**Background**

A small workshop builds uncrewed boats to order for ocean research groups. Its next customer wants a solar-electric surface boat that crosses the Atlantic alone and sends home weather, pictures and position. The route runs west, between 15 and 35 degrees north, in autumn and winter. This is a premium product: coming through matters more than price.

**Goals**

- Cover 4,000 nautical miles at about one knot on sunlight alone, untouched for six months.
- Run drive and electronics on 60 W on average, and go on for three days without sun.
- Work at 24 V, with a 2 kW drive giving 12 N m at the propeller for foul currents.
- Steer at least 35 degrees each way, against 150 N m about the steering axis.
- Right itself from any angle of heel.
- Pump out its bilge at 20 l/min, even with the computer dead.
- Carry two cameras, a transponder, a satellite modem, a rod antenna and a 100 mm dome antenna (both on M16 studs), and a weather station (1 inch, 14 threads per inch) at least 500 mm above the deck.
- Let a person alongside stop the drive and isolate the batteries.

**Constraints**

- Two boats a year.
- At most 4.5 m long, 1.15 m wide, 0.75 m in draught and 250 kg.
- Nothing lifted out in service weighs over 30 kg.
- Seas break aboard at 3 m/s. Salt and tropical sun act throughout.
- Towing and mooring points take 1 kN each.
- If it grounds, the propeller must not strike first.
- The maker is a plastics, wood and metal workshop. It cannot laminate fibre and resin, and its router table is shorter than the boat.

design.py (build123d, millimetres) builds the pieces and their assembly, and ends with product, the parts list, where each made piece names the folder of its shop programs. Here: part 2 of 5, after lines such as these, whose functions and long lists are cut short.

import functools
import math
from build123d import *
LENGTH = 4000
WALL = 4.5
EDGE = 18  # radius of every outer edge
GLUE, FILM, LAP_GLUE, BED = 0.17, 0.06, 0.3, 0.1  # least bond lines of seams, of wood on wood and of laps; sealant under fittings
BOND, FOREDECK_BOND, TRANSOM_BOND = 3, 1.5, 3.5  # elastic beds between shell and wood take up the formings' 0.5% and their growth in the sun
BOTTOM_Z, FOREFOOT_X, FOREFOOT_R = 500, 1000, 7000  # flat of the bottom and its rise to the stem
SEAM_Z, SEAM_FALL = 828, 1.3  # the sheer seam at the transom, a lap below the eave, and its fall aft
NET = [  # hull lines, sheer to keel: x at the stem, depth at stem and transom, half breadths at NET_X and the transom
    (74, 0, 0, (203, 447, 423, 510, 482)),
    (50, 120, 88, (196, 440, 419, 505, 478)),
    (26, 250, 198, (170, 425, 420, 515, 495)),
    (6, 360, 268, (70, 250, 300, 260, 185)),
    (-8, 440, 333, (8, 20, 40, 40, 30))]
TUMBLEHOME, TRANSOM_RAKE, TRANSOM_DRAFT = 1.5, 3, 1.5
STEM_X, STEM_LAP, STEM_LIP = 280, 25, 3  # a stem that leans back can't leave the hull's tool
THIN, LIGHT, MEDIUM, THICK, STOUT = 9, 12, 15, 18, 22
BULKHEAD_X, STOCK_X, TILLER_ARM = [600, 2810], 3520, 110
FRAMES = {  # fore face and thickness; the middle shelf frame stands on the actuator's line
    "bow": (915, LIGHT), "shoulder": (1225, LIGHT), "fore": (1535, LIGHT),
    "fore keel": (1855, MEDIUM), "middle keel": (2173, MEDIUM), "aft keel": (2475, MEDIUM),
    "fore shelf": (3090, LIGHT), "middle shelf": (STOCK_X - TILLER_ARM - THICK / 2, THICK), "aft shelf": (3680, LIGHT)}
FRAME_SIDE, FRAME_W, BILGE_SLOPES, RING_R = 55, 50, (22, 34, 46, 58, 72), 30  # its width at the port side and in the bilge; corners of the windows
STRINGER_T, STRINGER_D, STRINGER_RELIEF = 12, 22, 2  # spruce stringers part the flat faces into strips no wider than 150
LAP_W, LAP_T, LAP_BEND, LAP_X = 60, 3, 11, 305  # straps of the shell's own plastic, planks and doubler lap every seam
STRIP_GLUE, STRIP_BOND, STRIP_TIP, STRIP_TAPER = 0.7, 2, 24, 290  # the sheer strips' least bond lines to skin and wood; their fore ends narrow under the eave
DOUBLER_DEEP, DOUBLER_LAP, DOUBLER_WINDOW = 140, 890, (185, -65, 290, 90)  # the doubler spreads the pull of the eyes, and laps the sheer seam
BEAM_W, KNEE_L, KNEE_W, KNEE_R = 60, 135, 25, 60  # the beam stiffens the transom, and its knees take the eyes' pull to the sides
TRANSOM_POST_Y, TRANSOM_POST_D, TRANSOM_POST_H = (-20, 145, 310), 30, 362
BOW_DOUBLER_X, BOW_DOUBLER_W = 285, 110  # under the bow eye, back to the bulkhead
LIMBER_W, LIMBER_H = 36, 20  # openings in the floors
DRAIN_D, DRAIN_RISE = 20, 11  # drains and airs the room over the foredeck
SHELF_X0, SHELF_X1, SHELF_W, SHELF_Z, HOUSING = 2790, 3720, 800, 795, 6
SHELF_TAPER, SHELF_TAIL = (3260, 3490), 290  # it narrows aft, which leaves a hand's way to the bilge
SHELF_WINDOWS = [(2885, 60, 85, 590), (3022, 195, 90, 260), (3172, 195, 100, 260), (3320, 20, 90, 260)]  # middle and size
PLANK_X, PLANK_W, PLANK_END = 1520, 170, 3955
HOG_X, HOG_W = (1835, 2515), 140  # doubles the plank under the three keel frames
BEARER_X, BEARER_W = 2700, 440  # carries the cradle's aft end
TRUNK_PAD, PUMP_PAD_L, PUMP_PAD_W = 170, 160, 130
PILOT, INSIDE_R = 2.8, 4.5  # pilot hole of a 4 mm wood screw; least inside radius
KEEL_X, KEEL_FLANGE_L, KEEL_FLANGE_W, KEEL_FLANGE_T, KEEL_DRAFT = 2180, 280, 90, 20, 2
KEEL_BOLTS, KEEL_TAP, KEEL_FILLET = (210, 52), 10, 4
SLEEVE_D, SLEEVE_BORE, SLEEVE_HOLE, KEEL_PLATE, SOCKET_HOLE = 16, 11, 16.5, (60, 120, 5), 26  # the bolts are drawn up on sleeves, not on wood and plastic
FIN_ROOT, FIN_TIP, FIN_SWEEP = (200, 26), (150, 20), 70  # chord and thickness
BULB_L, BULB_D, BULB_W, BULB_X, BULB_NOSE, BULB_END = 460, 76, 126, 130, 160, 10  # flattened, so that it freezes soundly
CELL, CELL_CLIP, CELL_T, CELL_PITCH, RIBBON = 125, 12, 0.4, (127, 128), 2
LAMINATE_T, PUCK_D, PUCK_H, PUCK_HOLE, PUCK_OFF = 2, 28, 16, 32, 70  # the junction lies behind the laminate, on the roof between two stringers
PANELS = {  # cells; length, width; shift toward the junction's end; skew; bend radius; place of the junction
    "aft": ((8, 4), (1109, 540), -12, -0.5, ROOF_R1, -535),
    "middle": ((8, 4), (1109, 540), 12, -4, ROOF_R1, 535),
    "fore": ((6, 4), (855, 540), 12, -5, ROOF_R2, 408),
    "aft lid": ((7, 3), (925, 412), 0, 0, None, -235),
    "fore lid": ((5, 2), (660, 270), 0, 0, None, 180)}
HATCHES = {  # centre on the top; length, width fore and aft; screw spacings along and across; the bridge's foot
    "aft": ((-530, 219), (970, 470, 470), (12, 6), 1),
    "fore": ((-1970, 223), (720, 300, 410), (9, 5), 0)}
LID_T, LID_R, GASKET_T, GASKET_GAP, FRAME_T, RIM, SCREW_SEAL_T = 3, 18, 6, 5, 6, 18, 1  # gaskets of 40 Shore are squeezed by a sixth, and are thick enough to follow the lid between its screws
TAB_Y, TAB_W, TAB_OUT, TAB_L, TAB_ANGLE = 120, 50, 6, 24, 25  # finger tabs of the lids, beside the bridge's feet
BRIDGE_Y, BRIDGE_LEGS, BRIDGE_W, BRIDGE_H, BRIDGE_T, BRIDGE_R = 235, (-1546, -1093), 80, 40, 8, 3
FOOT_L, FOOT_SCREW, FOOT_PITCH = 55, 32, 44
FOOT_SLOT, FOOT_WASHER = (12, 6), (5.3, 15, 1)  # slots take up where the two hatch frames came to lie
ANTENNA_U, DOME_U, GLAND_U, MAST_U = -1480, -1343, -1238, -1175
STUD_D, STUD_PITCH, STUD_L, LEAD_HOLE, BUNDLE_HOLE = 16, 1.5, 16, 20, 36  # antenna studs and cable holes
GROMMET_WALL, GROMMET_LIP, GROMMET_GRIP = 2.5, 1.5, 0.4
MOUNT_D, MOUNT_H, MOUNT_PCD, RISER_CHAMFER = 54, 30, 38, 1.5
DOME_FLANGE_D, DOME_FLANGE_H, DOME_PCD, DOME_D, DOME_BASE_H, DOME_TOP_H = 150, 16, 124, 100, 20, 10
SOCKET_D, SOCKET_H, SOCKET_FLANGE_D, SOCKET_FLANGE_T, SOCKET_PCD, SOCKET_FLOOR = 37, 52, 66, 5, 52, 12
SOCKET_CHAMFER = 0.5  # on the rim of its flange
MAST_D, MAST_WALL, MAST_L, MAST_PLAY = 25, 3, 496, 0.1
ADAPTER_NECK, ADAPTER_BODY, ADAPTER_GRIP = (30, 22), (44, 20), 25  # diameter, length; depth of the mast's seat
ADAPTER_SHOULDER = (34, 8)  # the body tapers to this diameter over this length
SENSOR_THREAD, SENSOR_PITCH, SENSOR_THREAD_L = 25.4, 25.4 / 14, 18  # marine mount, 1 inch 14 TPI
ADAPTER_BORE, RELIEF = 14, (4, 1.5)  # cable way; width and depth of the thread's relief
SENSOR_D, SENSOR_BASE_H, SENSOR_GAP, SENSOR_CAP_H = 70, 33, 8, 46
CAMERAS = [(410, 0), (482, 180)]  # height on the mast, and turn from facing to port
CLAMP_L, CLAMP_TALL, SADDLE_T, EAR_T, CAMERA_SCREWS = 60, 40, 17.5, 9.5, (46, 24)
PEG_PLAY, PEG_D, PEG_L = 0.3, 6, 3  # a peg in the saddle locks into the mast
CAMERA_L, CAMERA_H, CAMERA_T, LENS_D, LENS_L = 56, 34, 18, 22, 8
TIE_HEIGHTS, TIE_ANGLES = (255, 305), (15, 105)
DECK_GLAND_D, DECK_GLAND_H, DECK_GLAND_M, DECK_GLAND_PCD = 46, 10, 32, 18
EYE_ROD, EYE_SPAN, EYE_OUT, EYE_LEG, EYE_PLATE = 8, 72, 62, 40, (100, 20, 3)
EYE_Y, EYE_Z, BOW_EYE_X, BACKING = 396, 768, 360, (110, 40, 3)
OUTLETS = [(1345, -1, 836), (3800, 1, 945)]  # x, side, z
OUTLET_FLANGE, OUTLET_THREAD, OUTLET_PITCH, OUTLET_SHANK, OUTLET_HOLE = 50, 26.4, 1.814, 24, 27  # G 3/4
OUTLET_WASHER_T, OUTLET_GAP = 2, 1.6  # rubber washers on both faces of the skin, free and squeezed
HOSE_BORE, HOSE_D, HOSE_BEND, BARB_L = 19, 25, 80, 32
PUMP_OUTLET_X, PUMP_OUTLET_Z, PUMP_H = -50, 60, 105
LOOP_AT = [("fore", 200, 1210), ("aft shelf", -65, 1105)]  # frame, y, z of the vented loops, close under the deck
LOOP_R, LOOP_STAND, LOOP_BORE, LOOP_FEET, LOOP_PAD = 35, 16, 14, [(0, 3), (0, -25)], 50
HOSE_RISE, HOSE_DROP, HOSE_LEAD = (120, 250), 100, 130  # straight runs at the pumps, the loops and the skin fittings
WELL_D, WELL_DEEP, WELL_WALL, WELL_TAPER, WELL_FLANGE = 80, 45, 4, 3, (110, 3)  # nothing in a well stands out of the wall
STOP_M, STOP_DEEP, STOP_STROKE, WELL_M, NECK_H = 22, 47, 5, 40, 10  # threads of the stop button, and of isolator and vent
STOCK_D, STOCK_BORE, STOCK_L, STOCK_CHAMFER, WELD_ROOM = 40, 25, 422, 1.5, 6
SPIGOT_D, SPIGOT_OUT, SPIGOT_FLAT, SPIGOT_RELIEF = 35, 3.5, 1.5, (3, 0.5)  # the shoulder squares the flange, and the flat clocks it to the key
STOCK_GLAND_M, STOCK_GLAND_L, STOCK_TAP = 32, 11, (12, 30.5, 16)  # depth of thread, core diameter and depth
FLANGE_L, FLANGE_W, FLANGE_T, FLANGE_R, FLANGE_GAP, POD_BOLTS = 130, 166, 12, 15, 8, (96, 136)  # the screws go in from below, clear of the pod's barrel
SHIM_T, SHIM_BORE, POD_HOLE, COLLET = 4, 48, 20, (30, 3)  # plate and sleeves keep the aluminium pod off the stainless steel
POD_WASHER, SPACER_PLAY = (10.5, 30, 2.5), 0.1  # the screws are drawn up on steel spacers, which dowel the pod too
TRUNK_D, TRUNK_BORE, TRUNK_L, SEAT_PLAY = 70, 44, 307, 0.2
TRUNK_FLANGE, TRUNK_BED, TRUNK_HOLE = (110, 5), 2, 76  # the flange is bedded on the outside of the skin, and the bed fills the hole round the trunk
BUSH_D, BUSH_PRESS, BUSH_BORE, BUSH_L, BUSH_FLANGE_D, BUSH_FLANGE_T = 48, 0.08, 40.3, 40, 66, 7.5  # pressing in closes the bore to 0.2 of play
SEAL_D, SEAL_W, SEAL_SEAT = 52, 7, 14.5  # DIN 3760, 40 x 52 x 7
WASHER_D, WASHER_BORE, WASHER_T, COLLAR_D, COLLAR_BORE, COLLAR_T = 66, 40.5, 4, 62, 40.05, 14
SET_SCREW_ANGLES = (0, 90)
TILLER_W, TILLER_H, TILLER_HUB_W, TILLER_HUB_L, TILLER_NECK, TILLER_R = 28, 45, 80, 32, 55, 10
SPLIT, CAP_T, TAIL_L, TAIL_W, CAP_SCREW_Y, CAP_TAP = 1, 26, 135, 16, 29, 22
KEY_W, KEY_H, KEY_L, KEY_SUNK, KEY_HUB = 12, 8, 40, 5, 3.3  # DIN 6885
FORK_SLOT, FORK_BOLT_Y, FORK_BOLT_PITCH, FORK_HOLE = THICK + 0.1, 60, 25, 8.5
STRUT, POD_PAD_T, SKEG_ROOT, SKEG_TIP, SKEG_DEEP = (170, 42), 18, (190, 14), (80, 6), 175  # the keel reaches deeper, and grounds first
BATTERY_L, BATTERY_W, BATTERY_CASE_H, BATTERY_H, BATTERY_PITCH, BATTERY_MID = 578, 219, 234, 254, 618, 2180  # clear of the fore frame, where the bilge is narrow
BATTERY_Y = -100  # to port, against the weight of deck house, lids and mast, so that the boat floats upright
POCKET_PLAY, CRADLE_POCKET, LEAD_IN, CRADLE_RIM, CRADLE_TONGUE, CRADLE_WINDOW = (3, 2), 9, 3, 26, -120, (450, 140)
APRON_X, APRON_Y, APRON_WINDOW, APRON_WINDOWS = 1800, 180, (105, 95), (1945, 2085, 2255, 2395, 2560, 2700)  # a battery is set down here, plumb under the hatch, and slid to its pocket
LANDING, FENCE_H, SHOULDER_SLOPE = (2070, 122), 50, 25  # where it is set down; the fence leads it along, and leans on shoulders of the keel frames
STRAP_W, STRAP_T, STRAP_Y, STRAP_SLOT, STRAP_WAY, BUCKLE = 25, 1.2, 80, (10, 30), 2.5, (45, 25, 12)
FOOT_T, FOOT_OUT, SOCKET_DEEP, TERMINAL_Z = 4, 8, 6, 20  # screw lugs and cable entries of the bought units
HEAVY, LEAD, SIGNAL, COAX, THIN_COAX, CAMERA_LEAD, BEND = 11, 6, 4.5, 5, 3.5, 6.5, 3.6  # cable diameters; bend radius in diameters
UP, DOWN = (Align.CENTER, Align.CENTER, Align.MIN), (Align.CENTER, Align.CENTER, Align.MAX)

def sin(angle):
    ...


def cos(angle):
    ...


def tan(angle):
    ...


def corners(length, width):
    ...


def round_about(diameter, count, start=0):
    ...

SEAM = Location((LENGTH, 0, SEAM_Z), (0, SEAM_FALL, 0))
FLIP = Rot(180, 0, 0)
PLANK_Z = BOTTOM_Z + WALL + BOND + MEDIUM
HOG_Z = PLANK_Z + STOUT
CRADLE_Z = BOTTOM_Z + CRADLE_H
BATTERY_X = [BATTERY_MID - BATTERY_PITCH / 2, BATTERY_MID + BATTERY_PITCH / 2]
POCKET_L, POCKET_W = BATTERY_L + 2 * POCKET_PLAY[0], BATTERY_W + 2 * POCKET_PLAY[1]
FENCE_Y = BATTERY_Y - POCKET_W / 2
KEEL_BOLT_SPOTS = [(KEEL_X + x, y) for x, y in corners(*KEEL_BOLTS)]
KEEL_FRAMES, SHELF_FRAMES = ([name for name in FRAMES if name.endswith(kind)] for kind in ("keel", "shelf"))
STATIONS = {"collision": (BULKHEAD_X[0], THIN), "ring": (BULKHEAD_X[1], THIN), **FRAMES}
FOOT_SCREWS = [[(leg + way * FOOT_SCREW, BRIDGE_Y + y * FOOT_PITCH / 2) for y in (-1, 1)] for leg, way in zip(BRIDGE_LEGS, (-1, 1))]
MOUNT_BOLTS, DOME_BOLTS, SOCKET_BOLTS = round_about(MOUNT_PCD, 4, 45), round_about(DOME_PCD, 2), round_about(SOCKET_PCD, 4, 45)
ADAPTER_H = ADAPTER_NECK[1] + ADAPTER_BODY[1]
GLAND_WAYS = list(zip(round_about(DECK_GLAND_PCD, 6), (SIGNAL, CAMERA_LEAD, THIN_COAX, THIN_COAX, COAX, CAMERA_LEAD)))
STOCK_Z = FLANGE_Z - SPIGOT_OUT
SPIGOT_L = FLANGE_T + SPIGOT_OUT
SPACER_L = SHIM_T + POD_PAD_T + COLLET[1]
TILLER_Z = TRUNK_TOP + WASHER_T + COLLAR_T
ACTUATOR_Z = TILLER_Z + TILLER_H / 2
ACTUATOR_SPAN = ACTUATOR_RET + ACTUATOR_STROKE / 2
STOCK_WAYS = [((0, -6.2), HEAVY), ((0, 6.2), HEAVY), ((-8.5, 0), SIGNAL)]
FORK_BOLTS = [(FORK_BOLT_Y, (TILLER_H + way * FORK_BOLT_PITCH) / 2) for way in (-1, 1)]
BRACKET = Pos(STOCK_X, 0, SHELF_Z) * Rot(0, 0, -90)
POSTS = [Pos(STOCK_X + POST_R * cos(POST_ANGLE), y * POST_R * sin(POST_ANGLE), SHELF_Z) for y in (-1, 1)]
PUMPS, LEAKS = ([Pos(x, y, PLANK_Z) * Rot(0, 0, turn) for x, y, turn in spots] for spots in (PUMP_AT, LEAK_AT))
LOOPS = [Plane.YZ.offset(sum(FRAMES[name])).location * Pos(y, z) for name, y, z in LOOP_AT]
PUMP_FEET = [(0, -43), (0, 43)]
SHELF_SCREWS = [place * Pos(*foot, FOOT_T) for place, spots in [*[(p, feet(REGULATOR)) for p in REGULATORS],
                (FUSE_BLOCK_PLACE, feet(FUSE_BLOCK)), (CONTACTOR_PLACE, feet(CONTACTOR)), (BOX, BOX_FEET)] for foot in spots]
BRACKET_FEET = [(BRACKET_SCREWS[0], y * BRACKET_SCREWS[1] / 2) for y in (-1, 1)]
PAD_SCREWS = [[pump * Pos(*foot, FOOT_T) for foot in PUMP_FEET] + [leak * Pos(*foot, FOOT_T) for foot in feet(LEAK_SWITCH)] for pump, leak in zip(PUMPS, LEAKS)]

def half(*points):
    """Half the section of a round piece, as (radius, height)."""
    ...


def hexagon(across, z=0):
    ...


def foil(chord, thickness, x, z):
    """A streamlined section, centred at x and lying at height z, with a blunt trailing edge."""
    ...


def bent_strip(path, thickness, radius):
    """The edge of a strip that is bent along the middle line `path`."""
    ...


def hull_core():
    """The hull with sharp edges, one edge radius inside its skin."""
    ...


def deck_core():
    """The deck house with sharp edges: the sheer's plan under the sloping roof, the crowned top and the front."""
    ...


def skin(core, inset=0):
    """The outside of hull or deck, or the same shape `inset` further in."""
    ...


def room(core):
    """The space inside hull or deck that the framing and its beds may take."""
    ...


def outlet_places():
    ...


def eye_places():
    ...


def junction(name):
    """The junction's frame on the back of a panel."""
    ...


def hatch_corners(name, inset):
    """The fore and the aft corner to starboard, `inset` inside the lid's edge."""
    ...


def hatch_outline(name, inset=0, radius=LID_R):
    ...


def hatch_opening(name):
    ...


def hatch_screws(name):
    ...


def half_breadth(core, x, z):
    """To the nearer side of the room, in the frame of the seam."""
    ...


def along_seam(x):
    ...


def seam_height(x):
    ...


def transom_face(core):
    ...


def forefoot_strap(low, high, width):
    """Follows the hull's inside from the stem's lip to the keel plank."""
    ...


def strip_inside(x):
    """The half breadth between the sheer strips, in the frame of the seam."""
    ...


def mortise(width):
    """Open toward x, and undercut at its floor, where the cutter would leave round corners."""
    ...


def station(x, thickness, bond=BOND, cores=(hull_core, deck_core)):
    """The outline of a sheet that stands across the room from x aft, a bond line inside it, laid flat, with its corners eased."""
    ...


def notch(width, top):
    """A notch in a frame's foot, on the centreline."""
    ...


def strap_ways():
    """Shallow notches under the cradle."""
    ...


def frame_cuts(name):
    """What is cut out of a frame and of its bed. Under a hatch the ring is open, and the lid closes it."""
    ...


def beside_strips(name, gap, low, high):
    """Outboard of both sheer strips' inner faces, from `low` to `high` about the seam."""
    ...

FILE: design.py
@functools.cache
def frame_plan(name):
    """Relieved so that it passes down between the sheer strips."""
    with BuildSketch() as plan:
        add(station(*STATIONS[name]))
        add(frame_cuts(name), mode=Mode.SUBTRACT)
        if name != "collision":
            add(beside_strips(name, STRIP_BOND, -SEAM_Z, LAP_W / 2 + 2 * INSIDE_R), mode=Mode.SUBTRACT)
    return plan.sketch


def make_ring_frame(name):
    """A frame or a bulkhead. The ring bulkhead holds back bilge water up to the shelf, and cables pass through its window."""
    x, thickness = STATIONS[name]
    holes = [(y + a, z + b, PILOT) for holder, y, z in LOOP_AT if holder == name for a, b in LOOP_FEET]
    holes += {"collision": [(0, seam_height(x) + DRAIN_RISE, DRAIN_D)], "middle shelf": [(ACTUATOR_SPAN + y, TILLER_Z + z, FORK_HOLE) for y, z in FORK_BOLTS]}.get(name, [])
    with BuildPart() as frame:
        extrude(frame_plan(name), thickness, dir=(0, 0, 1))
        for y, z, d in holes:
            with Locations((y, z)):
                Hole(d / 2)
    return frame.part


def bearer_plan(bond=BOND):
    with BuildSketch() as plan:
        add(station(BEARER_X, LIGHT, bond, (hull_core,)))
        Rectangle(BEARER_W, CRADLE_Z, align=(Align.CENTER, Align.MIN), mode=Mode.INTERSECT)
        add([notch(PLANK_W + 2 * LIMBER_W, PLANK_Z), strap_ways()], mode=Mode.SUBTRACT)
    return plan.sketch


def make_bearer():
    """Stands on the keel plank and the hull's sides; bilge water passes beside the plank."""
    with BuildPart() as bearer:
        extrude(bearer_plan(), LIGHT, dir=(0, 0, 1))
    return bearer.part


@functools.cache
def make_framing_bed():
    """Between the shell and the edges of frames, bulkheads, bearer and transom beam."""
    with BuildPart() as bed:
        for name, (x, thickness) in STATIONS.items():
            with BuildSketch(Plane.YZ.offset(x)):
                add(station(x, thickness, 0))
                add([frame_cuts(name), frame_plan(name)], mode=Mode.SUBTRACT)
                if name != "collision":
                    add(beside_strips(name, 0, -LAP_W / 2 - 0.5, LAP_W / 2 + 0.5), mode=Mode.SUBTRACT)
            extrude(amount=thickness, dir=(1, 0, 0))
        extrude(Plane.YZ.offset(BEARER_X) * (bearer_plan(0) - bearer_plan()), LIGHT, dir=(1, 0, 0))
        add(SEAM * beam_place() * extrude(beam_plan(BED) - beam_plan(), MEDIUM, dir=(0, 0, 1), mode=Mode.PRIVATE))
    return bed.part


@functools.cache
def foredeck_plan(play=0):
    """Between the hull's sides, from the stem to the first bulkhead."""
    stem = NET[0][0] - LENGTH
    xs = [stem + (along_seam(BULKHEAD_X[0]) - FILM - stem) * k / 10 for k in range(11)]
    side = [(x, min(half_breadth(hull_core, x, z) for z in (-GLUE, -THIN)) - play) for x in xs]
    with BuildSketch() as plan:
        with BuildLine():
            Spline(*side)
            Spline(*[(x, -y) for x, y in side])
            ThreePointArc(side[0], (stem - (side[0][1] + play) / 2 - 1 + play, 0), (stem, -side[0][1]))
            Line(side[-1], (xs[-1], -side[-1][1]))
        make_face()
    return plan.sketch


def bow_eye_holes():
    with GridLocations(EYE_SPAN, 0, 2, 1) as legs:
        return [Pos(BOW_EYE_X - LENGTH, 0) * leg for leg in legs.local_locations]


def make_foredeck():
    with BuildPart() as foredeck:
        extrude(foredeck_plan(FOREDECK_BOND), THIN, dir=(0, 0, 1))
        with Locations(*bow_eye_holes()):
            Hole((EYE_ROD + 1) / 2)
    return foredeck.part


@functools.cache
def make_foredeck_bed():
    with BuildPart() as bed:
        extrude(foredeck_plan(FILM) - foredeck_plan(FOREDECK_BOND), THIN, dir=(0, 0, 1))
    return bed.part


def bow_doubler_plan(grow=0):
    with BuildSketch() as plan:
        with Locations((along_seam(BULKHEAD_X[0]) + THIN * tan(SEAM_FALL) - FILM + grow, 0)):
            RectangleRounded(BULKHEAD_X[0] - BOW_DOUBLER_X + 2 * grow, BOW_DOUBLER_W + 2 * grow, INSIDE_R, align=(Align.MAX, Align.CENTER))
    return plan.sketch


def make_bow_doubler():
    with BuildPart() as doubler:
        extrude(bow_doubler_plan(), MEDIUM)
        with Locations(*bow_eye_holes()):
            Hole((EYE_ROD + 1) / 2)
    return doubler.part


def make_bow_foam():
    """Fills the forepeak, and is trimmed and hollowed for the foredeck, its doubler and its eye."""
    lip = Plane.YZ.offset(STEM_X + STEM_LAP + 1 - LENGTH)
    with BuildPart() as nose:
        add(skin(hull_core, WALL + LAP_GLUE + STEM_LIP + BED))
        split(bisect_by=lip, keep=Keep.BOTTOM)
    with BuildPart() as foam:
        add(room(hull_core))
        split(bisect_by=lip)
        split(bisect_by=Plane(SEAM.inverse() * Plane.YZ.offset(BULKHEAD_X[0] - BED).location), keep=Keep.BOTTOM)
        add(nose.part)
        split(bisect_by=Plane.XY.offset(-THIN - BED), keep=Keep.BOTTOM)
        add(SEAM.inverse() * forefoot_strap(-WALL, LAP_T + BED, LAP_W + 1), mode=Mode.SUBTRACT)
        extrude(bow_doubler_plan(INSIDE_R), -THIN - MEDIUM - BED, mode=Mode.SUBTRACT)
        with Locations((BOW_EYE_X - LENGTH, 0)):
            Box(BACKING[0] + 4, BACKING[1] + 2, EYE_LEG + 2, align=DOWN, mode=Mode.SUBTRACT)
    return foam.part


@functools.cache
def transom():
    """The doubler's aft face, a bond line off the hull's transom: z forward, y up, the origin on the seam."""
    face = transom_face(hull_core)
    return Plane(Plane(face).intersect(Axis.X), x_dir=(0, -1, 0), z_dir=-face.normal_at()).offset(TRANSOM_BOND)


@functools.cache
def doubler_plan():
    """A tee: its arms back the eyes and lap the sheer seam, its leg laps the centre seam."""
    legs = [(SEAM * transom().location).inverse() * eye * Pos(x * EYE_SPAN / 2, 0, 0) for eye in eye_places()[:2] for x in (-1, 1)]
    middle, height, *size = DOUBLER_WINDOW
    with BuildSketch() as tee:
        Rectangle(LENGTH, DOUBLER_DEEP, align=(Align.CENTER, Align.MAX))
        Rectangle(LAP_W, SEAM_Z, align=(Align.CENTER, Align.MAX))
        fillet([v for v in tee.vertices() if abs(v.X) < LAP_W and abs(v.Y + DOUBLER_DEEP) < 1], RING_R)
        add(transom().offset(-TRANSOM_BOND).to_local_coords(transom_face(hull_core)), mode=Mode.INTERSECT)
        Rectangle(DOUBLER_LAP, LAP_W)
        with Locations((0, -STRIP_BOND)):
            with GridLocations(DOUBLER_LAP + LAP_W, 0, 2, 1):  # the sheer strips come round the quarters
                RectangleRounded(LAP_W, LAP_W + 2 * STRIP_BOND, INSIDE_R, mode=Mode.SUBTRACT)
        with Locations((-middle, height), (middle, height)):
            RectangleRounded(*size, RING_R, mode=Mode.SUBTRACT)
        with Locations(*[tuple(leg.position)[:2] for leg in legs]):
            Circle((EYE_ROD + 1) / 2, mode=Mode.SUBTRACT)
    return tee.sketch


def make_transom_doubler():
    with BuildPart() as doubler:
        extrude(doubler_plan(), THICK, dir=(0, 0, 1))
        with Locations((0, LAP_W / 2, THICK)):  # rebate for the beam
            Box(LENGTH, MEDIUM, HOUSING, align=(Align.CENTER, Align.MAX, Align.MAX), mode=Mode.SUBTRACT)
    return doubler.part


def beam_place():
    """In the doubler's rebate, with x aft."""
    return transom().location * Plane((0, LAP_W / 2 - MEDIUM, THICK - HOUSING), x_dir=(0, 0, -1), z_dir=(0, 1, 0)).location


def beam_plan(bond=STRIP_BOND):
    aft = beam_place().position.X
    wide, narrow = (strip_inside(aft + x) for x in (-KNEE_L, -EDGE))
    narrow += (narrow - wide) * EDGE / (KNEE_L - EDGE)
    with BuildSketch() as plan:
        for inset, end, mode in ((bond, 0, Mode.ADD), (STRIP_BOND + KNEE_W, -BEAM_W, Mode.SUBTRACT)):
            with BuildSketch(mode=mode) as outline:
                Polygon((-KNEE_L, inset - wide), (end, inset - narrow), (end, narrow - inset), (-KNEE_L, wide - inset), align=None)
                if end:
                    fillet(outline.vertices().group_by(Axis.X)[-1], KNEE_R)
        with Locations(*[Pos(THICK - HOUSING - post_edge(LAP_W / 2, BOND + TRANSOM_POST_D) - FILM, y) for y in TRANSOM_POST_Y]):
            add(mortise(STRINGER_T + SEAT_PLAY), mode=Mode.SUBTRACT)
    return plan.sketch


def make_transom_beam():
    """Lies across the transom, with a knee at each side and a mortise for each post."""
    with BuildPart() as beam:
        extrude(beam_plan(), MEDIUM, dir=(0, 0, 1))
    return beam.part


def post_edge(height, depth):
    """How far ahead of the doubler's aft face a post is, `depth` inside the deck house's transom."""
    return height * tan(TRANSOM_DRAFT + TRANSOM_RAKE) - TRANSOM_BOND + depth


def post_band(near, far):
    """x runs up from the seam, y forward."""
    low = LAP_W / 2 + FILM
    with BuildSketch() as band:
        Polygon(*[(x, post_edge(x, depth)) for x, depth in ((low, near), (TRANSOM_POST_H, near), (TRANSOM_POST_H, far), (low, far))], align=None)
    return band.sketch


def transom_post_places():
    return [SEAM * transom().location * Plane((-y, 0, 0), x_dir=(0, 1, 0), z_dir=(1, 0, 0)).location for y in TRANSOM_POST_Y]


def make_transom_post():
    """Stands on the doubler, and its tenon goes down into the beam."""
    shoulder = (LAP_W / 2 + FILM, THICK - HOUSING + FILM)
    with BuildPart() as post:
        with BuildSketch():
            add(post_band(BOND, BOND + TRANSOM_POST_D))
            with Locations(shoulder):
                Rectangle(MEDIUM, post_edge(shoulder[0], BOND + TRANSOM_POST_D) - shoulder[1], align=(Align.MAX, Align.MIN))
                with Locations((0, -INSIDE_R)):
                    Circle(INSIDE_R, mode=Mode.SUBTRACT)
        extrude(amount=STRINGER_T / 2, both=True)
    return post.part


def housings():
    """The grooves under the shelf: middle and width."""
    return [(x + t / 2, t + SEAT_PLAY) for x, t in map(STATIONS.get, ["ring", *SHELF_FRAMES])]


def make_shelf():
    side = [(SHELF_X0, SHELF_W / 2), (SHELF_TAPER[0], SHELF_W / 2), (SHELF_TAPER[1], SHELF_TAIL / 2), (SHELF_X1, SHELF_TAIL / 2)]
    with BuildPart() as shelf:
        with BuildSketch() as plan:
            Polygon(*[(x, -y) for x, y in side], *reversed(side), align=None)
            fillet(plan.vertices(), 12)
            for x, y, *size in SHELF_WINDOWS:
                with Locations((x, y)):
                    RectangleRounded(*size, RING_R, mode=Mode.SUBTRACT)
            with Locations((STOCK_X, 0)):
                Circle((TRUNK_D + SEAT_PLAY) / 2, mode=Mode.SUBTRACT)
        extrude(amount=MEDIUM)
        for x, width in housings():
            with Locations((x, 0)):
                Box(width, SHELF_W, HOUSING, align=UP, mode=Mode.SUBTRACT)
        with Locations(*[tuple(place.position)[:2] for place in SHELF_SCREWS + [BRACKET * Pos(*foot) for foot in BRACKET_FEET]]):
            Hole(PILOT / 2)
        with Locations(*[tuple(post.position)[:2] for post in POSTS]):
            Hole(9 / 2)
    return shelf.part


def keel_board_plan(start, end, width):
    with BuildSketch() as plan:
        with Locations(((start + end) / 2, 0)):
            RectangleRounded(end - start, width, 12)
        with Locations(*KEEL_BOLT_SPOTS):
            Circle(SLEEVE_HOLE / 2, mode=Mode.SUBTRACT)
    return plan.sketch


def aft_plank_plan():
    """Laps the centre seam, and widens into pads for the trunk and the pump."""
    with BuildSketch() as plan:
        with Locations((PLANK_END, 0)):
            Rectangle(PLANK_END - BULKHEAD_X[1] - THIN - BED, LAP_W, align=(Align.MAX, Align.CENTER))
            Rectangle(PUMP_PAD_L, PUMP_PAD_W, align=(Align.MAX, Align.CENTER))
        with Locations((STOCK_X, 0)):
            Rectangle(TRUNK_PAD, TRUNK_PAD)
        fillet(plan.vertices(), 12)
        with Locations((STOCK_X, 0)):
            Circle((TRUNK_D + SEAT_PLAY) / 2, mode=Mode.SUBTRACT)
    return plan.sketch


def plank_plans():
    return [keel_board_plan(PLANK_X, BULKHEAD_X[1] - BED, PLANK_W), aft_plank_plan()]


def plank(k):
    with BuildPart() as board:
        extrude(plank_plans()[k], MEDIUM)
        with Locations(*[tuple(screw.position)[:2] for screw in PAD_SCREWS[k]]):
            Hole(PILOT / 2)
    return board.part


def make_keel_plank():
    return plank(0)


def make_aft_plank():
    return plank(1)


def make_hog():
    with BuildPart() as hog:
        extrude(keel_board_plan(*HOG_X, HOG_W), STOUT)
    return hog.part


@functools.cache
def make_plank_bed():
    """Under both planks and behind the transom doubler: it seals the centre seam from inside."""
    with BuildPart() as behind:
        extrude(transom() * doubler_plan(), TRANSOM_BOND, dir=-transom().z_dir)
        split(bisect_by=Plane(transom_face(deck_core)), keep=Keep.BOTTOM)
    with BuildPart() as bed:
        for plan in plank_plans():
            extrude(Pos(0, 0, PLANK_Z - MEDIUM) * plan, FILM - BOND)
        add(SEAM * behind.part)
    return bed.part


def pocket_plan(grow=0):
    """A battery's pocket; to port it runs out, and the fence closes it."""
    with BuildSketch() as plan:
        with Locations((0, BATTERY_Y + POCKET_W / 2 + grow)):
            RectangleRounded(POCKET_L + 2 * grow, POCKET_W + CRADLE_RIM + 2 * grow, 12 + grow, align=(Align.CENTER, Align.MAX))
    return plan.sketch


def cradle_plan():
    """Its tongue rests on the fore frame, whose bilge stays whole. There is a hole over each keel bolt for its socket."""
    fore, aft = (x + way * (POCKET_L / 2 + CRADLE_RIM) for x, way in zip(BATTERY_X, (-1, 1)))
    tongue, side = FRAMES["fore"][0], BATTERY_Y + POCKET_W / 2 + CRADLE_RIM - LEAD_IN - INSIDE_R
    with BuildSketch() as plan:
        Polygon((tongue, CRADLE_TONGUE), (fore, CRADLE_TONGUE), (fore, FENCE_Y), (aft, FENCE_Y), (aft, APRON_Y), (APRON_X, APRON_Y), (APRON_X, side), (tongue, side), align=None)
        fillet(plan.vertices(), INSIDE_R + 1)
        with Locations(*[(x, BATTERY_Y) for x in BATTERY_X]):
            RectangleRounded(*CRADLE_WINDOW, 12, mode=Mode.SUBTRACT)
            with GridLocations(BATTERY_L + STRAP_SLOT[0], 2 * STRAP_Y, 2, 2):
                SlotOverall(STRAP_SLOT[1] + STRAP_SLOT[0], STRAP_SLOT[0], rotation=90, mode=Mode.SUBTRACT)
        with Locations(*[(x, APRON_Y - CRADLE_RIM - APRON_WINDOW[1] / 2) for x in APRON_WINDOWS]):
            RectangleRounded(*APRON_WINDOW, 12, mode=Mode.SUBTRACT)
        with Locations(*KEEL_BOLT_SPOTS):
            Circle(SOCKET_HOLE / 2, mode=Mode.SUBTRACT)
    return plan.sketch


def make_cradle():
    with BuildPart() as cradle:
        extrude(cradle_plan(), THICK, dir=(0, 0, 1))
        for x in BATTERY_X:
            extrude(Pos(x, 0, THICK) * pocket_plan(), -CRADLE_POCKET, mode=Mode.SUBTRACT)
            loft([(Pos(x, 0, THICK - LEAD_IN + grow) * pocket_plan(grow)).face() for grow in (0, LEAD_IN)], ruled=True, mode=Mode.SUBTRACT)
    return cradle.part


def make_fence():
    with BuildPart() as fence:
        with BuildSketch():
            RectangleRounded(BATTERY_PITCH + BATTERY_L, FENCE_H, INSIDE_R, align=(Align.CENTER, Align.MIN))
        extrude(amount=THIN)
    return fence.part


def make_keel_plate():
    with BuildPart() as plate:
        with BuildSketch():
            RectangleRounded(*KEEL_PLATE[:2], 8)
        extrude(amount=KEEL_PLATE[2])
        with GridLocations(0, KEEL_BOLTS[1], 1, 2):
            Hole(SLEEVE_BORE / 2)
    return plate.part


def make_keel_sleeve():
    return make_washer(SLEEVE_BORE, SLEEVE_D, HOG_Z - BOTTOM_Z)


def keel_casting(stock=0):
    """Flange, swept fin and bulb; z = 0 is the face that meets the hull."""
    axis = BULB_D / 2 - BOTTOM_Z
    with BuildPart() as bulb:
        with BuildSketch(Plane.XZ.shift_origin((BULB_X - BULB_L / 2, 0, axis))):
            with BuildLine():
                r, end = -BULB_D / 2, -BULB_END / 2
                Bezier((0, end), (0, r * 0.8), (BULB_NOSE / 2, r), (BULB_NOSE, r))
                Bezier((BULB_NOSE, r), (BULB_L * 0.7, r), (BULB_L * 0.9, r * 0.6), (BULB_L, end))
                Polyline((BULB_L, end), (BULB_L, 0), (0, 0), (0, end))
            make_face()
        revolve(axis=Axis((0, 0, axis), (1, 0, 0)))
        scale(by=(1, BULB_W / BULB_D, 1))
    with BuildPart() as keel:
        with BuildSketch(Plane.XY.offset(2 * stock)):
            SlotOverall(KEEL_FLANGE_L, KEEL_FLANGE_W)
        extrude(amount=-KEEL_FLANGE_T - 2 * stock)
        with BuildSketch(Plane.YZ):  # draft from the centreline
            fall = KEEL_FLANGE_W * tan(KEEL_DRAFT)
            crown = [(-KEEL_FLANGE_W, 1.5 * stock - fall * bool(stock)), (0, 1.5 * stock), (KEEL_FLANGE_W, 1.5 * stock - fall * bool(stock))]
            Polygon((KEEL_FLANGE_W, fall - KEEL_FLANGE_T), (0, -KEEL_FLANGE_T), (-KEEL_FLANGE_W, fall - KEEL_FLANGE_T), *crown, align=None)
        extrude(amount=KEEL_FLANGE_L, both=True, mode=Mode.INTERSECT)
        loft([foil(*FIN_ROOT, 0, -KEEL_FLANGE_T / 2).face(), foil(*FIN_TIP, FIN_SWEEP, axis + 2).face()])
        fillet([edge for edge in keel.edges(Select.NEW) if edge.length > FIN_TIP[0]], KEEL_FILLET)
        add(bulb.part)
        fillet(keel.edges(Select.NEW), KEEL_FILLET)
    return keel.part


def make_keel():
    with BuildPart() as keel:
        add(keel_casting())
        with Locations(*corners(*KEEL_BOLTS)):
            Hole(KEEL_TAP / 2, KEEL_FLANGE_T + 1)
    return keel.part


# ---- Solar panels and hatches

def layer(outline, radius, low, high):
    """A layer of a panel, flat or bent to the roof."""
    with BuildPart() as sheet:
        if radius:
            with BuildSketch(Plane.XZ):
                with BuildLine():
                    under, over = (CenterArc((0, -radius), radius + z, 84, 12) for z in (low, high))
                    Line(under @ 0, over @ 0)
                    Line(under @ 1, over @ 1)
                make_face()
            extrude(amount=500, both=True)
            extrude(Pos(0, 0, -50) * outline, 100, dir=(0, 0, 1), mode=Mode.INTERSECT)
        else:
            extrude(Pos(0, 0, low) * outline, high - low, dir=(0, 0, 1))
    return sheet.part


def make_laminate(name):
    _, size, shift, skew, radius, _ = PANELS[name]
    with BuildSketch() as outline:
        with Locations(Rot(0, 0, skew) * Pos(shift, 0)):
            RectangleRounded(*size, 8)
    with BuildPart() as laminate:
        add(layer(outline.sketch, radius, 0, LAMINATE_T))
        with Locations(junction(name) * Pos(0, 0, LAMINATE_T / 2)):
            Cylinder(PUCK_D / 2, PUCK_H + LAMINATE_T / 2, align=DOWN)
        with Locations(junction(name) * Pos(0, 0, -PUCK_H)):
            Cylinder(LEAD / 2 + 0.2, SOCKET_DEEP, align=UP, mode=Mode.SUBTRACT)
    return laminate.part


def make_cells(name):
    """Cells with clipped corners, strung on ribbons: these end in bus strips at the junction, and in return strips at the other end."""
    (along, across), _, shift, skew, radius, _ = PANELS[name]
    string, end, row = along * CELL_PITCH[0] + 2 * RIBBON, math.copysign(1, shift), CELL_PITCH[1]
    with BuildSketch() as cell:
        Rectangle(CELL, CELL)
        chamfer(cell.vertices(), CELL_CLIP)
    with BuildSketch() as cells:
        with GridLocations(*CELL_PITCH, along, across):
            add(cell.sketch)
        with Locations((shift, 0)):
            with GridLocations(0, row / 2, 1, 2 * across):
                Rectangle(string + 2 * abs(shift), RIBBON)
        for out, rows in ((2 * shift, across), (shift, 2)):
            with Locations((out + end * (string + RIBBON) / 2, 0)):
                Rectangle(RIBBON, (rows - 0.5) * row + RIBBON)
        with Locations(*[(-end * (string + RIBBON) / 2, (2 * k + 1 - across / 2) * row) for k in range(across // 2)]):
            Rectangle(2 * RIBBON, row + CELL - 2 * CELL_CLIP)
    return layer(Rot(0, 0, skew) * cells.sketch, radius, LAMINATE_T, LAMINATE_T + CELL_T)


def hatch_rim(name):
    with BuildSketch() as rim:
        add(hatch_outline(name))
        add(hatch_opening(name), mode=Mode.SUBTRACT)
    return rim.sketch


def lid_plan(name):
    with BuildSketch() as plan:
        add(hatch_outline(name))
        with Locations(*hatch_screws(name)):
            Circle(5.5 / 2, mode=Mode.SUBTRACT)
        with Locations(junction(name + " lid")):
            Circle(PUCK_HOLE / 2, mode=Mode.SUBTRACT)
    return plan.sketch


def bridge_end(name):
    """The way along x from a hatch to the bridge, and the corner at that end."""
    foot = HATCHES[name][3]
    return 1 - 2 * foot, hatch_corners(name, 0)[1 - foot]


def make_lid(name):
    way, corner = bridge_end(name)
    knee = corner.X + way * TAB_OUT
    tab = [(corner.X - way, LID_T / 2), (knee, LID_T / 2), (knee + way * TAB_L * cos(TAB_ANGLE), LID_T / 2 + TAB_L * sin(TAB_ANGLE))]
    with BuildPart() as lid:
        extrude(lid_plan(name), LID_T, dir=(0, 0, 1))
        for side in (-1, 1):
            extrude(Pos(0, side * TAB_Y) * bent_strip(tab, LID_T, LID_T), TAB_W / 2, both=True)
    return lid.part


def make_gasket(name):
    with BuildPart() as gasket:
        extrude(hatch_rim(name), GASKET_T)
        with Locations(*hatch_screws(name)):
            Hole(5.5 / 2)
    return gasket.part


def frame_taps(name):
    (u, y), _, _, foot = HATCHES[name]
    return hatch_screws(name) + [(a - u, b - y) for a, b in FOOT_SCREWS[foot]]


def make_frame(name, thickness=FRAME_T, hole=5):
    """Tapped for the lid's screws; a wide tongue under the nearer foot of the bridge spreads the mast's load across the deck."""
    length = HATCHES[name][1][0]
    x, tongue = frame_taps(name)[-1][0], 2 * bridge_end(name)[1].Y - 4 * RIM
    root, tip = math.copysign(length / 2 - RIM, x), x + math.copysign(2 * RIM, x)
    with BuildPart() as frame:
        with BuildSketch() as plan:
            add(hatch_rim(name))
            with Locations(((root + tip) / 2, 0)):
                Rectangle(abs(tip - root), tongue)
            fillet([v for v in plan.vertices() if v.X / root > 1 and abs(v.Y) < tongue / 2 + 1], RIM / 2)
        extrude(amount=thickness)
        with Locations(*frame_taps(name)):
            Hole(hole / 2)
    return frame.part


# ---- Sensor bridge and mast

def bridge_holes():
    """Along and across the bridge, and the diameter."""
    bolts = [(u + x, y, 5.5) for u, spots in ((ANTENNA_U, MOUNT_BOLTS), (DOME_U, DOME_BOLTS), (MAST_U, SOCKET_BOLTS)) for x, y in spots]
    leads = [(u, 0, LEAD_HOLE) for u in (ANTENNA_U, DOME_U, MAST_U)] + [(GLAND_U, 0, BUNDLE_HOLE)]
    return bolts + leads


def foot_slots():
    return [(u, y - BRIDGE_Y) for foot in FOOT_SCREWS for u, y in foot]

def make_bridge():
    middle, span = sum(BRIDGE_LEGS) / 2, BRIDGE_LEGS[1] - BRIDGE_LEGS[0]
    with BuildPart() as bridge:
        with BuildSketch(Plane.XZ) as profile:
            with Locations((middle, 0)):
                Rectangle(span + 2 * FOOT_L, BRIDGE_T, align=(Align.CENTER, Align.MIN))
                Rectangle(span, BRIDGE_H, align=(Align.CENTER, Align.MIN))
                Rectangle(span - 2 * BRIDGE_T, BRIDGE_H - BRIDGE_T, align=(Align.CENTER, Align.MIN), mode=Mode.SUBTRACT)
            fillet([v for v in profile.vertices() if 0 < v.Y < BRIDGE_H and abs(v.X - middle) < span / 2 + 1], BRIDGE_R)
        extrude(amount=BRIDGE_W / 2, both=True)
        for u, y, d in bridge_holes():
            with Locations((u, y)):
                Hole(d / 2)
        with BuildSketch():
            with Locations(*foot_slots()):
                SlotOverall(*FOOT_SLOT)
        extrude(amount=BRIDGE_T, mode=Mode.SUBTRACT)
    return bridge.part


def make_grommet(hole):
    """A rubber sleeve that is pushed into the bridge as far as its lip."""
    r, bore = (hole + GROMMET_GRIP) / 2, hole / 2 - GROMMET_WALL
    with BuildPart() as grommet:
        revolve(half((bore, 1 - BRIDGE_T), (r - 1, 1 - BRIDGE_T), (r, 2 - BRIDGE_T), (r, 0), (r + GROMMET_WALL, 0), (r + GROMMET_WALL, GROMMET_LIP), (bore + 1, GROMMET_LIP), (bore, 0)), Axis.Z)
    return grommet.part


def riser(diameter, height, bolts):
    """A round pad, tapped for an antenna's stud."""
    with BuildPart() as pad:
        Cylinder(diameter / 2, height, align=UP)
        chamfer(pad.edges().sort_by(Axis.Z)[-1], RISER_CHAMFER)
        Hole(STUD_D / 2)
        with Locations(*bolts):
            Hole(5.5 / 2)
    return pad.part


def make_antenna_mount():
    return riser(MOUNT_D, MOUNT_H, MOUNT_BOLTS)


def make_dome_flange():
    return riser(DOME_FLANGE_D, DOME_FLANGE_H, DOME_BOLTS)


def antenna_base(diameter, height):
    with BuildPart() as base:
        Cylinder(diameter / 2, height, align=UP)
        chamfer(base.edges().sort_by(Axis.Z)[0], 1)
        Cylinder(STUD_D / 2, STUD_L, align=DOWN)
        Cylinder(LEAD / 2 + 1, STUD_L, align=DOWN, mode=Mode.SUBTRACT)
    return base.part


def round_top(diameter, height, radius):
    with BuildPart() as top:
        Cylinder(diameter / 2, height, align=UP)
        fillet(top.edges().sort_by(Axis.Z)[-1], radius)
    return top.part


def make_mast_socket():
    bore = (MAST_D + MAST_PLAY) / 2
    with BuildPart() as socket:
        revolve(half((LEAD_HOLE / 2, 0), (SOCKET_FLANGE_D / 2, 0), (SOCKET_FLANGE_D / 2, SOCKET_FLANGE_T), (SOCKET_D / 2, SOCKET_FLANGE_T), (SOCKET_D / 2, SOCKET_H),
                     (bore, SOCKET_H), (bore, SOCKET_FLOOR), (LEAD_HOLE / 2, SOCKET_FLOOR)), Axis.Z)
        chamfer(socket.faces().sort_by(Axis.Z)[-1].edges(), 1)
        chamfer(socket.edges().filter_by(GeomType.CIRCLE).group_by(SortBy.RADIUS)[-1], SOCKET_CHAMFER)
        with Locations(*SOCKET_BOLTS):
            Hole(5.5 / 2)
    return socket.part


def peg_holes():
    return [radial(turn - 90, MAST_D / 2, h - BRIDGE_H - SOCKET_FLOOR) for h, turn in CAMERAS]


def make_mast():
    with BuildPart() as mast:
        Cylinder(MAST_D / 2, MAST_L, align=UP)
        Hole(MAST_D / 2 - MAST_WALL)
        with Locations(*peg_holes()):
            Hole(PEG_D / 2, MAST_D / 2)
    return mast.part


def make_sensor_adapter():
    (neck, neck_l), (body, _), bore, thread = ADAPTER_NECK, ADAPTER_BODY, (MAST_D + MAST_PLAY) / 2, SENSOR_THREAD / 2
    top, root, way, (seat, taper) = ADAPTER_H + SENSOR_THREAD_L, thread - RELIEF[1], ADAPTER_BORE / 2, ADAPTER_SHOULDER
    with BuildPart() as adapter:
        revolve(half((bore + 0.5, 0), (neck / 2, 0), (neck / 2, neck_l), (body / 2, neck_l), (body / 2, ADAPTER_H - taper), (seat / 2, ADAPTER_H),
                     (root, ADAPTER_H), (root, ADAPTER_H + RELIEF[0]), (thread, ADAPTER_H + RELIEF[0]), (thread, top - RELIEF[1]), (root, top),
                     (way, top), (way, ADAPTER_GRIP), (bore, ADAPTER_GRIP), (bore, 0.5)), Axis.Z)
    return adapter.part


def make_weather_station():
    """The wind blows through the gap between body and cap."""
    r, roof = SENSOR_D / 2, SENSOR_BASE_H + SENSOR_GAP
    with BuildPart() as sensor:
        revolve(half((SENSOR_THREAD / 2, 0), (r - 12, 0), (r, 5), (r, SENSOR_BASE_H - 2), (r - 4, SENSOR_BASE_H), (0, SENSOR_BASE_H),
                     (0, SENSOR_THREAD_L + 3), (SENSOR_THREAD / 2, SENSOR_THREAD_L + 3)), Axis.Z)
        with Locations(*[(x, y, SENSOR_BASE_H) for x, y in round_about(SENSOR_D - 20, 4, 45)]):
            Cylinder(4, SENSOR_GAP, align=UP)
        with Locations((0, 0, roof)):
            add(round_top(SENSOR_D, SENSOR_CAP_H, 8))
    return sensor.part


def make_camera_saddle():
    """The mast runs along y; the camera sits on top."""
    with BuildPart() as saddle:
        with BuildSketch(Plane.XY.offset(SPLIT / 2)):  # the gap to the cap lets the screws squeeze the mast
            RectangleRounded(CLAMP_L, CLAMP_TALL, 4)
        extrude(amount=SADDLE_T - SPLIT / 2)
        Cylinder(MAST_D / 2, CLAMP_TALL, rotation=(90, 0, 0), mode=Mode.SUBTRACT)
        with Locations((0, 0, SADDLE_T)):
            Cylinder((PEG_D - PEG_PLAY) / 2, SADDLE_T + PEG_L - MAST_D / 2, align=DOWN)
        chamfer(saddle.edges(Select.LAST).sort_by(Axis.Z)[0], 0.6)
        with Locations(*corners(*CAMERA_SCREWS)):
            Hole(4.5 / 2)
    return saddle.part


def make_camera_cap():
    with BuildPart() as cap:
        with BuildSketch():
            RectangleRounded(CLAMP_L, CLAMP_TALL, 4)
        extrude(amount=EAR_T)
        Cylinder(SADDLE_T, CLAMP_TALL, rotation=(90, 0, 0))
        Cylinder(MAST_D / 2, CLAMP_TALL, rotation=(90, 0, 0), mode=Mode.SUBTRACT)
        split(bisect_by=Plane.XY.offset(SPLIT / 2))
        with Locations(*corners(*CAMERA_SCREWS)):
            Hole(4.5 / 2)
    return cap.part


def make_camera():
    with BuildPart() as camera:
        with BuildSketch():
            RectangleRounded(CAMERA_L, CAMERA_H, 5)
        extrude(amount=CAMERA_T)
        fillet(camera.faces().sort_by(Axis.Z)[-1].edges(), 2)
        with Locations((0, 0, CAMERA_T)):
            Cylinder(LENS_D / 2, LENS_L, align=UP)
        with Locations((0, 0, CAMERA_T + LENS_L)):
            Cylinder(LENS_D / 2 - 3, 2, align=DOWN, mode=Mode.SUBTRACT)
        with Locations(*corners(*CAMERA_SCREWS)):
            Cylinder(4 / 2, 10, align=UP, mode=Mode.SUBTRACT)
        with Locations(Location((-CAMERA_L / 2, 0, CAMERA_T / 2), (0, 90, 0))):
            Cylinder(6, 4, align=DOWN)
            Cylinder(CAMERA_LEAD / 2 + 0.2, 8, mode=Mode.SUBTRACT)
    return camera.part


def beside_mast(angle, radius=(MAST_D + CAMERA_LEAD) / 2 + 0.3):
    return radius * cos(angle), radius * sin(angle)


def make_cable_tie():
    """Round the mast and both camera cables."""
    with BuildSketch() as bundle:
        Circle(MAST_D / 2)
        with Locations(*[beside_mast(angle) for angle in TIE_ANGLES]):
            Circle(CAMERA_LEAD / 2 + 0.3)
        make_hull(bundle.edges())
    with BuildPart() as tie:
        with BuildSketch():
            offset(bundle.sketch, 1.2, mode=Mode.ADD)
            add(bundle.sketch, mode=Mode.SUBTRACT)
            with Locations(beside_mast(sum(TIE_ANGLES) / 2 + 180, MAST_D / 2 + 3)):
                Circle(2.8)  # the ratchet head
        extrude(amount=3.6)
    return tie.part


def make_deck_gland():
    with BuildPart() as gland:
        revolve(half((0, -14), (DECK_GLAND_M / 2, -14), (DECK_GLAND_M / 2, 0), (DECK_GLAND_D / 2, 0), (DECK_GLAND_D / 2, DECK_GLAND_H / 3), (DECK_GLAND_M / 2 - 1, DECK_GLAND_H), (0, DECK_GLAND_H)), Axis.Z)
        for spot, d in GLAND_WAYS:
            with Locations(spot):
                Hole(d / 2 + 0.2)
    return gland.part


# ---- Fittings in the shell

def make_eye():
    """A U-bolt with its welded face plate."""
    crown = EYE_OUT - EYE_ROD / 2 - EYE_SPAN / 2
    with BuildPart() as eye:
        with BuildLine(Plane.XZ):
            Line((-EYE_SPAN / 2, -EYE_LEG), (-EYE_SPAN / 2, crown))
            CenterArc((0, crown), EYE_SPAN / 2, 180, -180)
            Line((EYE_SPAN / 2, crown), (EYE_SPAN / 2, -EYE_LEG))
        with BuildSketch(Plane((-EYE_SPAN / 2, 0, -EYE_LEG))):
            Circle(EYE_ROD / 2)
        sweep()
        with BuildSketch():
            SlotOverall(*EYE_PLATE[:2])
        extrude(amount=EYE_PLATE[2])
    return eye.part


def make_backing_plate():
    with BuildPart() as plate:
        with BuildSketch():
            RectangleRounded(*BACKING[:2], 8)
        extrude(amount=BACKING[2])
        with GridLocations(EYE_SPAN, 0, 2, 1):
            Hole((EYE_ROD + 1) / 2)
    return plate.part


def make_skin_fitting():
    r, barb, end = OUTLET_THREAD / 2, HOSE_BORE / 2, -OUTLET_SHANK - BARB_L
    with BuildPart() as fitting:
        revolve(half((barb - 2.5, end), (barb - 1, end), (barb, end + 2), (barb, -OUTLET_SHANK), (r, -OUTLET_SHANK), (r, 0), (OUTLET_FLANGE / 2, 0), (OUTLET_FLANGE / 2, 2),
                     (r + 3, 5), (barb, 5), (barb - 2.5, -OUTLET_SHANK)), Axis.Z)
    return fitting.part


def make_vented_loop():
    """A bend with a hose tail at each end, and an air valve on its crown that breaks a siphon."""
    barb = HOSE_BORE / 2
    with BuildPart() as loop:
        with Locations((0, LOOP_R, 0)):
            Box(2 * FOOT_OUT, 2 * FOOT_OUT, LOOP_STAND, align=UP)
        Box(2 * FOOT_OUT, 2 * LOOP_R, FOOT_T, align=UP)
        with Locations(Pos(0, LOOP_R, LOOP_STAND) * Rot(-90, 0, 0)):
            add(round_top(20, 30, 3))
        for bend, tail, mode in ((HOSE_D / 2, barb, Mode.ADD), (LOOP_BORE / 2, LOOP_BORE / 2, Mode.SUBTRACT)):
            with BuildSketch(Plane.XZ):
                with Locations((LOOP_R, LOOP_STAND)):
                    Circle(bend)
            revolve(axis=Axis.Z, revolution_arc=180, mode=mode)
            with Locations(*[loop_tail(side) for side in (-1, 1)]):
                Cylinder(tail, BARB_L, align=UP, mode=mode)
        with Locations(*[(x, y, FOOT_T) for x, y in LOOP_FEET]):
            CounterSinkHole(4.5 / 2, 8 / 2, counter_sink_angle=90)
    return loop.part


def loop_tail(side):
    return Plane((side * LOOP_R, 0, LOOP_STAND), x_dir=(0, 0, -1), z_dir=(0, -1, 0)).location


def hose_ends(k):
    """Where the riser and the outlet hose of a pump begin and end; z runs into the hose."""
    side = OUTLETS[k][1]
    return [(PUMPS[k] * Pos(PUMP_OUTLET_X, 0, PUMP_OUTLET_Z), LOOPS[k] * loop_tail(-side)),
            (outlet_places()[k] * Pos(0, 0, OUTLET_GAP - OUTLET_SHANK) * FLIP, LOOPS[k] * loop_tail(side))]


def hose_path(k, outlet):
    low, high = hose_ends(k)[outlet]
    with BuildLine(mode=Mode.PRIVATE) as path:
        FilletPolyline(low.position, at(low, 0, 0, HOSE_LEAD if outlet else HOSE_RISE[k]), at(high, 0, 0, HOSE_DROP), high.position, radius=HOSE_BEND)
    return path.wire()


def make_hose(k, outlet):
    with BuildPart() as hose:
        with BuildSketch(Plane(hose_ends(k)[outlet][0])):
            Circle(HOSE_D / 2)
            Circle(HOSE_BORE / 2, mode=Mode.SUBTRACT)
        sweep(path=hose_path(k, outlet))
    return hose.part


def make_hose_clip():
    with BuildPart() as clip:
        Cylinder(HOSE_D / 2 + 0.7, 9)
        with Locations((HOSE_D / 2 + 4, 0, 0)):
            Cylinder(4, 20, rotation=(90, 0, 0))
        Hole(HOSE_D / 2)
    return clip.part


def lugs(spots):
    """Countersunk screw lugs round a unit's base."""
    with BuildPart() as base:
        with Locations(*spots):
            Cylinder(FOOT_OUT + 1, FOOT_T, align=UP)
        with Locations(*[(x, y, FOOT_T) for x, y in spots]):
            CounterSinkHole(4.5 / 2, 8 / 2, counter_sink_angle=90)
    return base.part


def make_pump():
    with BuildPart() as pump:
        Cylinder(35, 24, align=UP)  # strainer
        add(round_top(56, PUMP_H, 8))
        add(lugs(PUMP_FEET))
        with Locations((PUMP_OUTLET_X, 0, 4)):
            Cylinder(13, PUMP_OUTLET_Z - 4, align=UP)  # holds the non-return valve
            Cylinder(HOSE_BORE / 2, PUMP_OUTLET_Z + BARB_L - 4, align=UP)
        with Locations((PUMP_OUTLET_X / 2, 0, 14)):
            Box(-PUMP_OUTLET_X, 20, 19)
            Box(-PUMP_OUTLET_X, 12, 12, mode=Mode.SUBTRACT)
        with Locations((PUMP_OUTLET_X, 0, 8)):
            Cylinder(7, PUMP_H, align=UP, mode=Mode.SUBTRACT)
        with Locations((0, 0, 2)):
            Cylinder(30, 19, align=UP, mode=Mode.SUBTRACT)
            with PolarLocations(32, 7, -54, 126):
                Box(10, 5, 14, align=UP, mode=Mode.SUBTRACT)
        with Locations((0, 0, PUMP_H)):
            Hole(LEAD / 2 + 0.2, SOCKET_DEEP)
    return pump.part


def make_well(thread):
    """A cup that is let into the wall; its taper drains it."""
    r, flange, lip = WELL_D / 2, WELL_FLANGE[0] / 2, WELL_FLANGE[1]
    with BuildPart() as well:
        revolve(half((0, -WELL_DEEP), (0, -WELL_DEEP - WELL_WALL), (r + WELL_WALL - WELL_TAPER, -WELL_DEEP - WELL_WALL), (r + WELL_WALL, 0), (flange, 0), (flange, lip / 2),
                     (flange - lip, lip), (r, lip), (r - WELL_TAPER, -WELL_DEEP)), Axis.Z)
        Hole((thread + 0.5) / 2)
    return well.part


def make_stop_body():
    with BuildPart() as body:
        revolve(half((0, 3), (9.2, 3), (9.2, 11), (14, 11), (14.75, 10), (14.75, 0), (STOP_M / 2, 0), (STOP_M / 2, -13), (10, -13), (10, -STOP_DEEP),
                     (SIGNAL / 2 + 0.2, -STOP_DEEP), (SIGNAL / 2 + 0.2, SOCKET_DEEP - STOP_DEEP), (0, SOCKET_DEEP - STOP_DEEP)), Axis.Z)
    return body.part


def make_stop_head():
    with BuildPart() as head:
        with Locations((0, 0, 3 + STOP_STROKE)):
            Cylinder(9, 17 - STOP_STROKE, align=UP)
        with Locations((0, 0, 20)):
            add(round_top(30, 19, 8))
    return head.part


def make_vent():
    """The air passes slots under the cap, which covers the membrane and the relief valve."""
    with BuildPart() as vent:
        extrude(hexagon(46), 6)
        add(round_top(44, 22, 5))
        Cylinder(WELL_M / 2, 13, align=DOWN)
        Cylinder(WELL_M / 2 - 4, 13, align=DOWN, mode=Mode.SUBTRACT)
        with Locations((0, 0, 9)):
            with PolarLocations(22, 6):
                Box(8, 14, 4, mode=Mode.SUBTRACT)
    return vent.part


# ---- Steering

def make_trunk():
    """Goes in from below, as far as its flange."""
    r, bore, bush, seal, (flange, shoulder) = TRUNK_D / 2, TRUNK_BORE / 2, BUSH_D / 2, SEAL_D / 2, TRUNK_FLANGE
    seat = TRUNK_L - SEAL_SEAT
    with BuildPart() as trunk:
        revolve(half((bush, 0), (flange / 2, 0), (flange / 2, shoulder), (r, shoulder), (r, TRUNK_L), (seal, TRUNK_L), (seal, seat), (bush, seat), (bush, seat - BUSH_L),
                     (bore, seat - BUSH_L), (bore, BUSH_L + 1), (bush, BUSH_L + 1)), Axis.Z)
        chamfer(trunk.faces().sort_by(Axis.Z)[0].edges() + trunk.faces().sort_by(Axis.Z)[-1].edges(), 1)
    return trunk.part


@functools.cache
def make_trunk_bed():
    """Seals the trunk's flange and barrel to the skin, so that the sea reaches no wood; z = 0 is the hull's outside."""
    r, hole, flange = TRUNK_D / 2 + FILM, TRUNK_HOLE / 2 - FILM, TRUNK_FLANGE[0] / 2
    with BuildPart() as bed:
        revolve(half((r, -TRUNK_BED), (flange, -TRUNK_BED), (flange, -FILM), (hole, -FILM), (hole, WALL + FILM), (r, WALL + FILM)), Axis.Z)
    return bed.part


def make_upper_bush():
    with BuildPart() as bush:
        Cylinder((BUSH_D + BUSH_PRESS) / 2, BUSH_L, align=UP)
        Hole(BUSH_BORE / 2)
        chamfer(bush.faces().sort_by(Axis.Z)[0].edges(), 1)
    return bush.part


def make_lower_bush():
    """Its flange takes the pod's lift, and is relieved for the stock's weld."""
    r, bore = (BUSH_D + BUSH_PRESS) / 2, BUSH_BORE / 2
    with BuildPart() as bush:
        revolve(half((bore + WELD_ROOM, -BUSH_FLANGE_T), (BUSH_FLANGE_D / 2, -BUSH_FLANGE_T), (BUSH_FLANGE_D / 2, 0), (r, 0), (r, BUSH_L - 1), (r - 1, BUSH_L), (bore, BUSH_L), (bore, WELD_ROOM - BUSH_FLANGE_T)), Axis.Z)
    return bush.part


def make_stock():
    r, spigot, (relief, under), (thread, core, cored) = STOCK_D / 2, SPIGOT_D / 2, SPIGOT_RELIEF, STOCK_TAP
    with BuildPart() as stock:
        revolve(half((0, 0), (spigot - 1, 0), (spigot, 1), (spigot, SPIGOT_L - relief), (spigot - under, SPIGOT_L - relief), (spigot - under, SPIGOT_L), (r, SPIGOT_L),
                     (r, STOCK_L - STOCK_CHAMFER), (r - STOCK_CHAMFER, STOCK_L), (0, STOCK_L)), Axis.Z)
        with Locations((0, 0, STOCK_L)):
            Hole(STOCK_BORE / 2)
            Hole(core / 2, cored)
            Hole(STOCK_GLAND_M / 2, thread)
        with Locations((SPIGOT_FLAT - spigot, 0)):
            Box(STOCK_D, STOCK_D, SPIGOT_L, align=(Align.MAX, Align.CENTER, Align.MIN), mode=Mode.SUBTRACT)
        with BuildSketch(Plane.YZ.offset(KEY_SUNK - STOCK_D / 2)):
            with Locations((0, ACTUATOR_Z - STOCK_Z)):
                SlotOverall(KEY_L, KEY_W, rotation=90)
        extrude(amount=-KEY_H, mode=Mode.SUBTRACT)
    return stock.part


def make_stock_flange():
    with BuildSketch() as seat:
        Circle((SPIGOT_D + SEAT_PLAY) / 2)
        split(bisect_by=Plane.YZ.offset(SPIGOT_FLAT - (SPIGOT_D + SEAT_PLAY) / 2))
    with BuildPart() as flange:
        with BuildSketch():
            RectangleRounded(FLANGE_L, FLANGE_W, FLANGE_R)
            add(seat.sketch, mode=Mode.SUBTRACT)
        extrude(amount=FLANGE_T)
        with Locations(*corners(*POD_BOLTS)):
            Hole(10 / 2)
    return flange.part


def make_isolating_plate():
    with BuildPart() as plate:
        with BuildSketch():
            RectangleRounded(FLANGE_L, FLANGE_W, FLANGE_R)
        extrude(amount=SHIM_T)
        Hole(SHIM_BORE / 2)
        with Locations(*corners(*POD_BOLTS)):
            Hole(SLEEVE_HOLE / 2)
    return plate.part


def make_isolating_sleeve():
    """Lines a hole of the pod's pad; its collar carries the pod, and none of the screw's pull."""
    with BuildPart() as sleeve:
        Cylinder((POD_HOLE - SPACER_PLAY) / 2, POD_PAD_T - 1, align=DOWN)
        chamfer(sleeve.edges().sort_by(Axis.Z)[0], 0.5)
        Cylinder(COLLET[0] / 2, COLLET[1], align=UP)
        Hole((SLEEVE_D + SPACER_PLAY) / 2)
    return sleeve.part


def make_pod_spacer():
    with BuildPart() as spacer:
        Cylinder(SLEEVE_D / 2, SPACER_L, align=UP)
        chamfer(spacer.edges().sort_by(Axis.Z)[-1], 0.3)
        Hole(SLEEVE_BORE / 2)
    return spacer.part


def make_stock_gland():
    """Slackened, it lets the pod's leads be drawn down the stock."""
    with BuildPart() as gland:
        extrude(hexagon(36), 5)
        add(round_top(35, 26, 4))
        Cylinder(STOCK_GLAND_M / 2, STOCK_GLAND_L, align=DOWN)
        for spot, d in STOCK_WAYS:
            with Locations(spot):
                Hole(d / 2 + 0.1)
    return gland.part


def make_thrust_washer():
    with BuildPart() as washer:
        Cylinder(WASHER_D / 2, WASHER_T, align=UP)
        Hole(WASHER_BORE / 2)
    return washer.part


def radial(angle, radius, z):
    """A frame on a round piece, with z outward."""
    return Rot(0, 0, angle) * Pos(radius, 0, z) * Rot(0, 90, 0)


def make_collar():
    with BuildPart() as collar:
        Cylinder(COLLAR_D / 2, COLLAR_T, align=UP)
        Hole(COLLAR_BORE / 2)
        chamfer(collar.faces().sort_by(Axis.Z)[-1].edges(), 0.5)
        with Locations(*[radial(angle, COLLAR_D / 2, COLLAR_T / 2) for angle in SET_SCREW_ANGLES]):
            Hole(6 / 2, COLLAR_D / 4)
    return collar.part


def tiller_plan():
    with BuildSketch() as plan:
        side = [(-SPLIT / 2, TILLER_HUB_W / 2), (-TILLER_HUB_L, TILLER_HUB_W / 2), (-TILLER_NECK, TILLER_W / 2), (-TILLER_ARM, TILLER_W / 2)]
        Polygon(*side, *[(x, -y) for x, y in reversed(side)], align=None)
        fillet([v for v in plan.vertices() if -TILLER_ARM < v.X < -SPLIT], TILLER_R)
        with Locations((-TILLER_ARM, 0)):
            Circle(TILLER_W / 2)
        Circle(STOCK_D / 2, mode=Mode.SUBTRACT)
    return plan.sketch
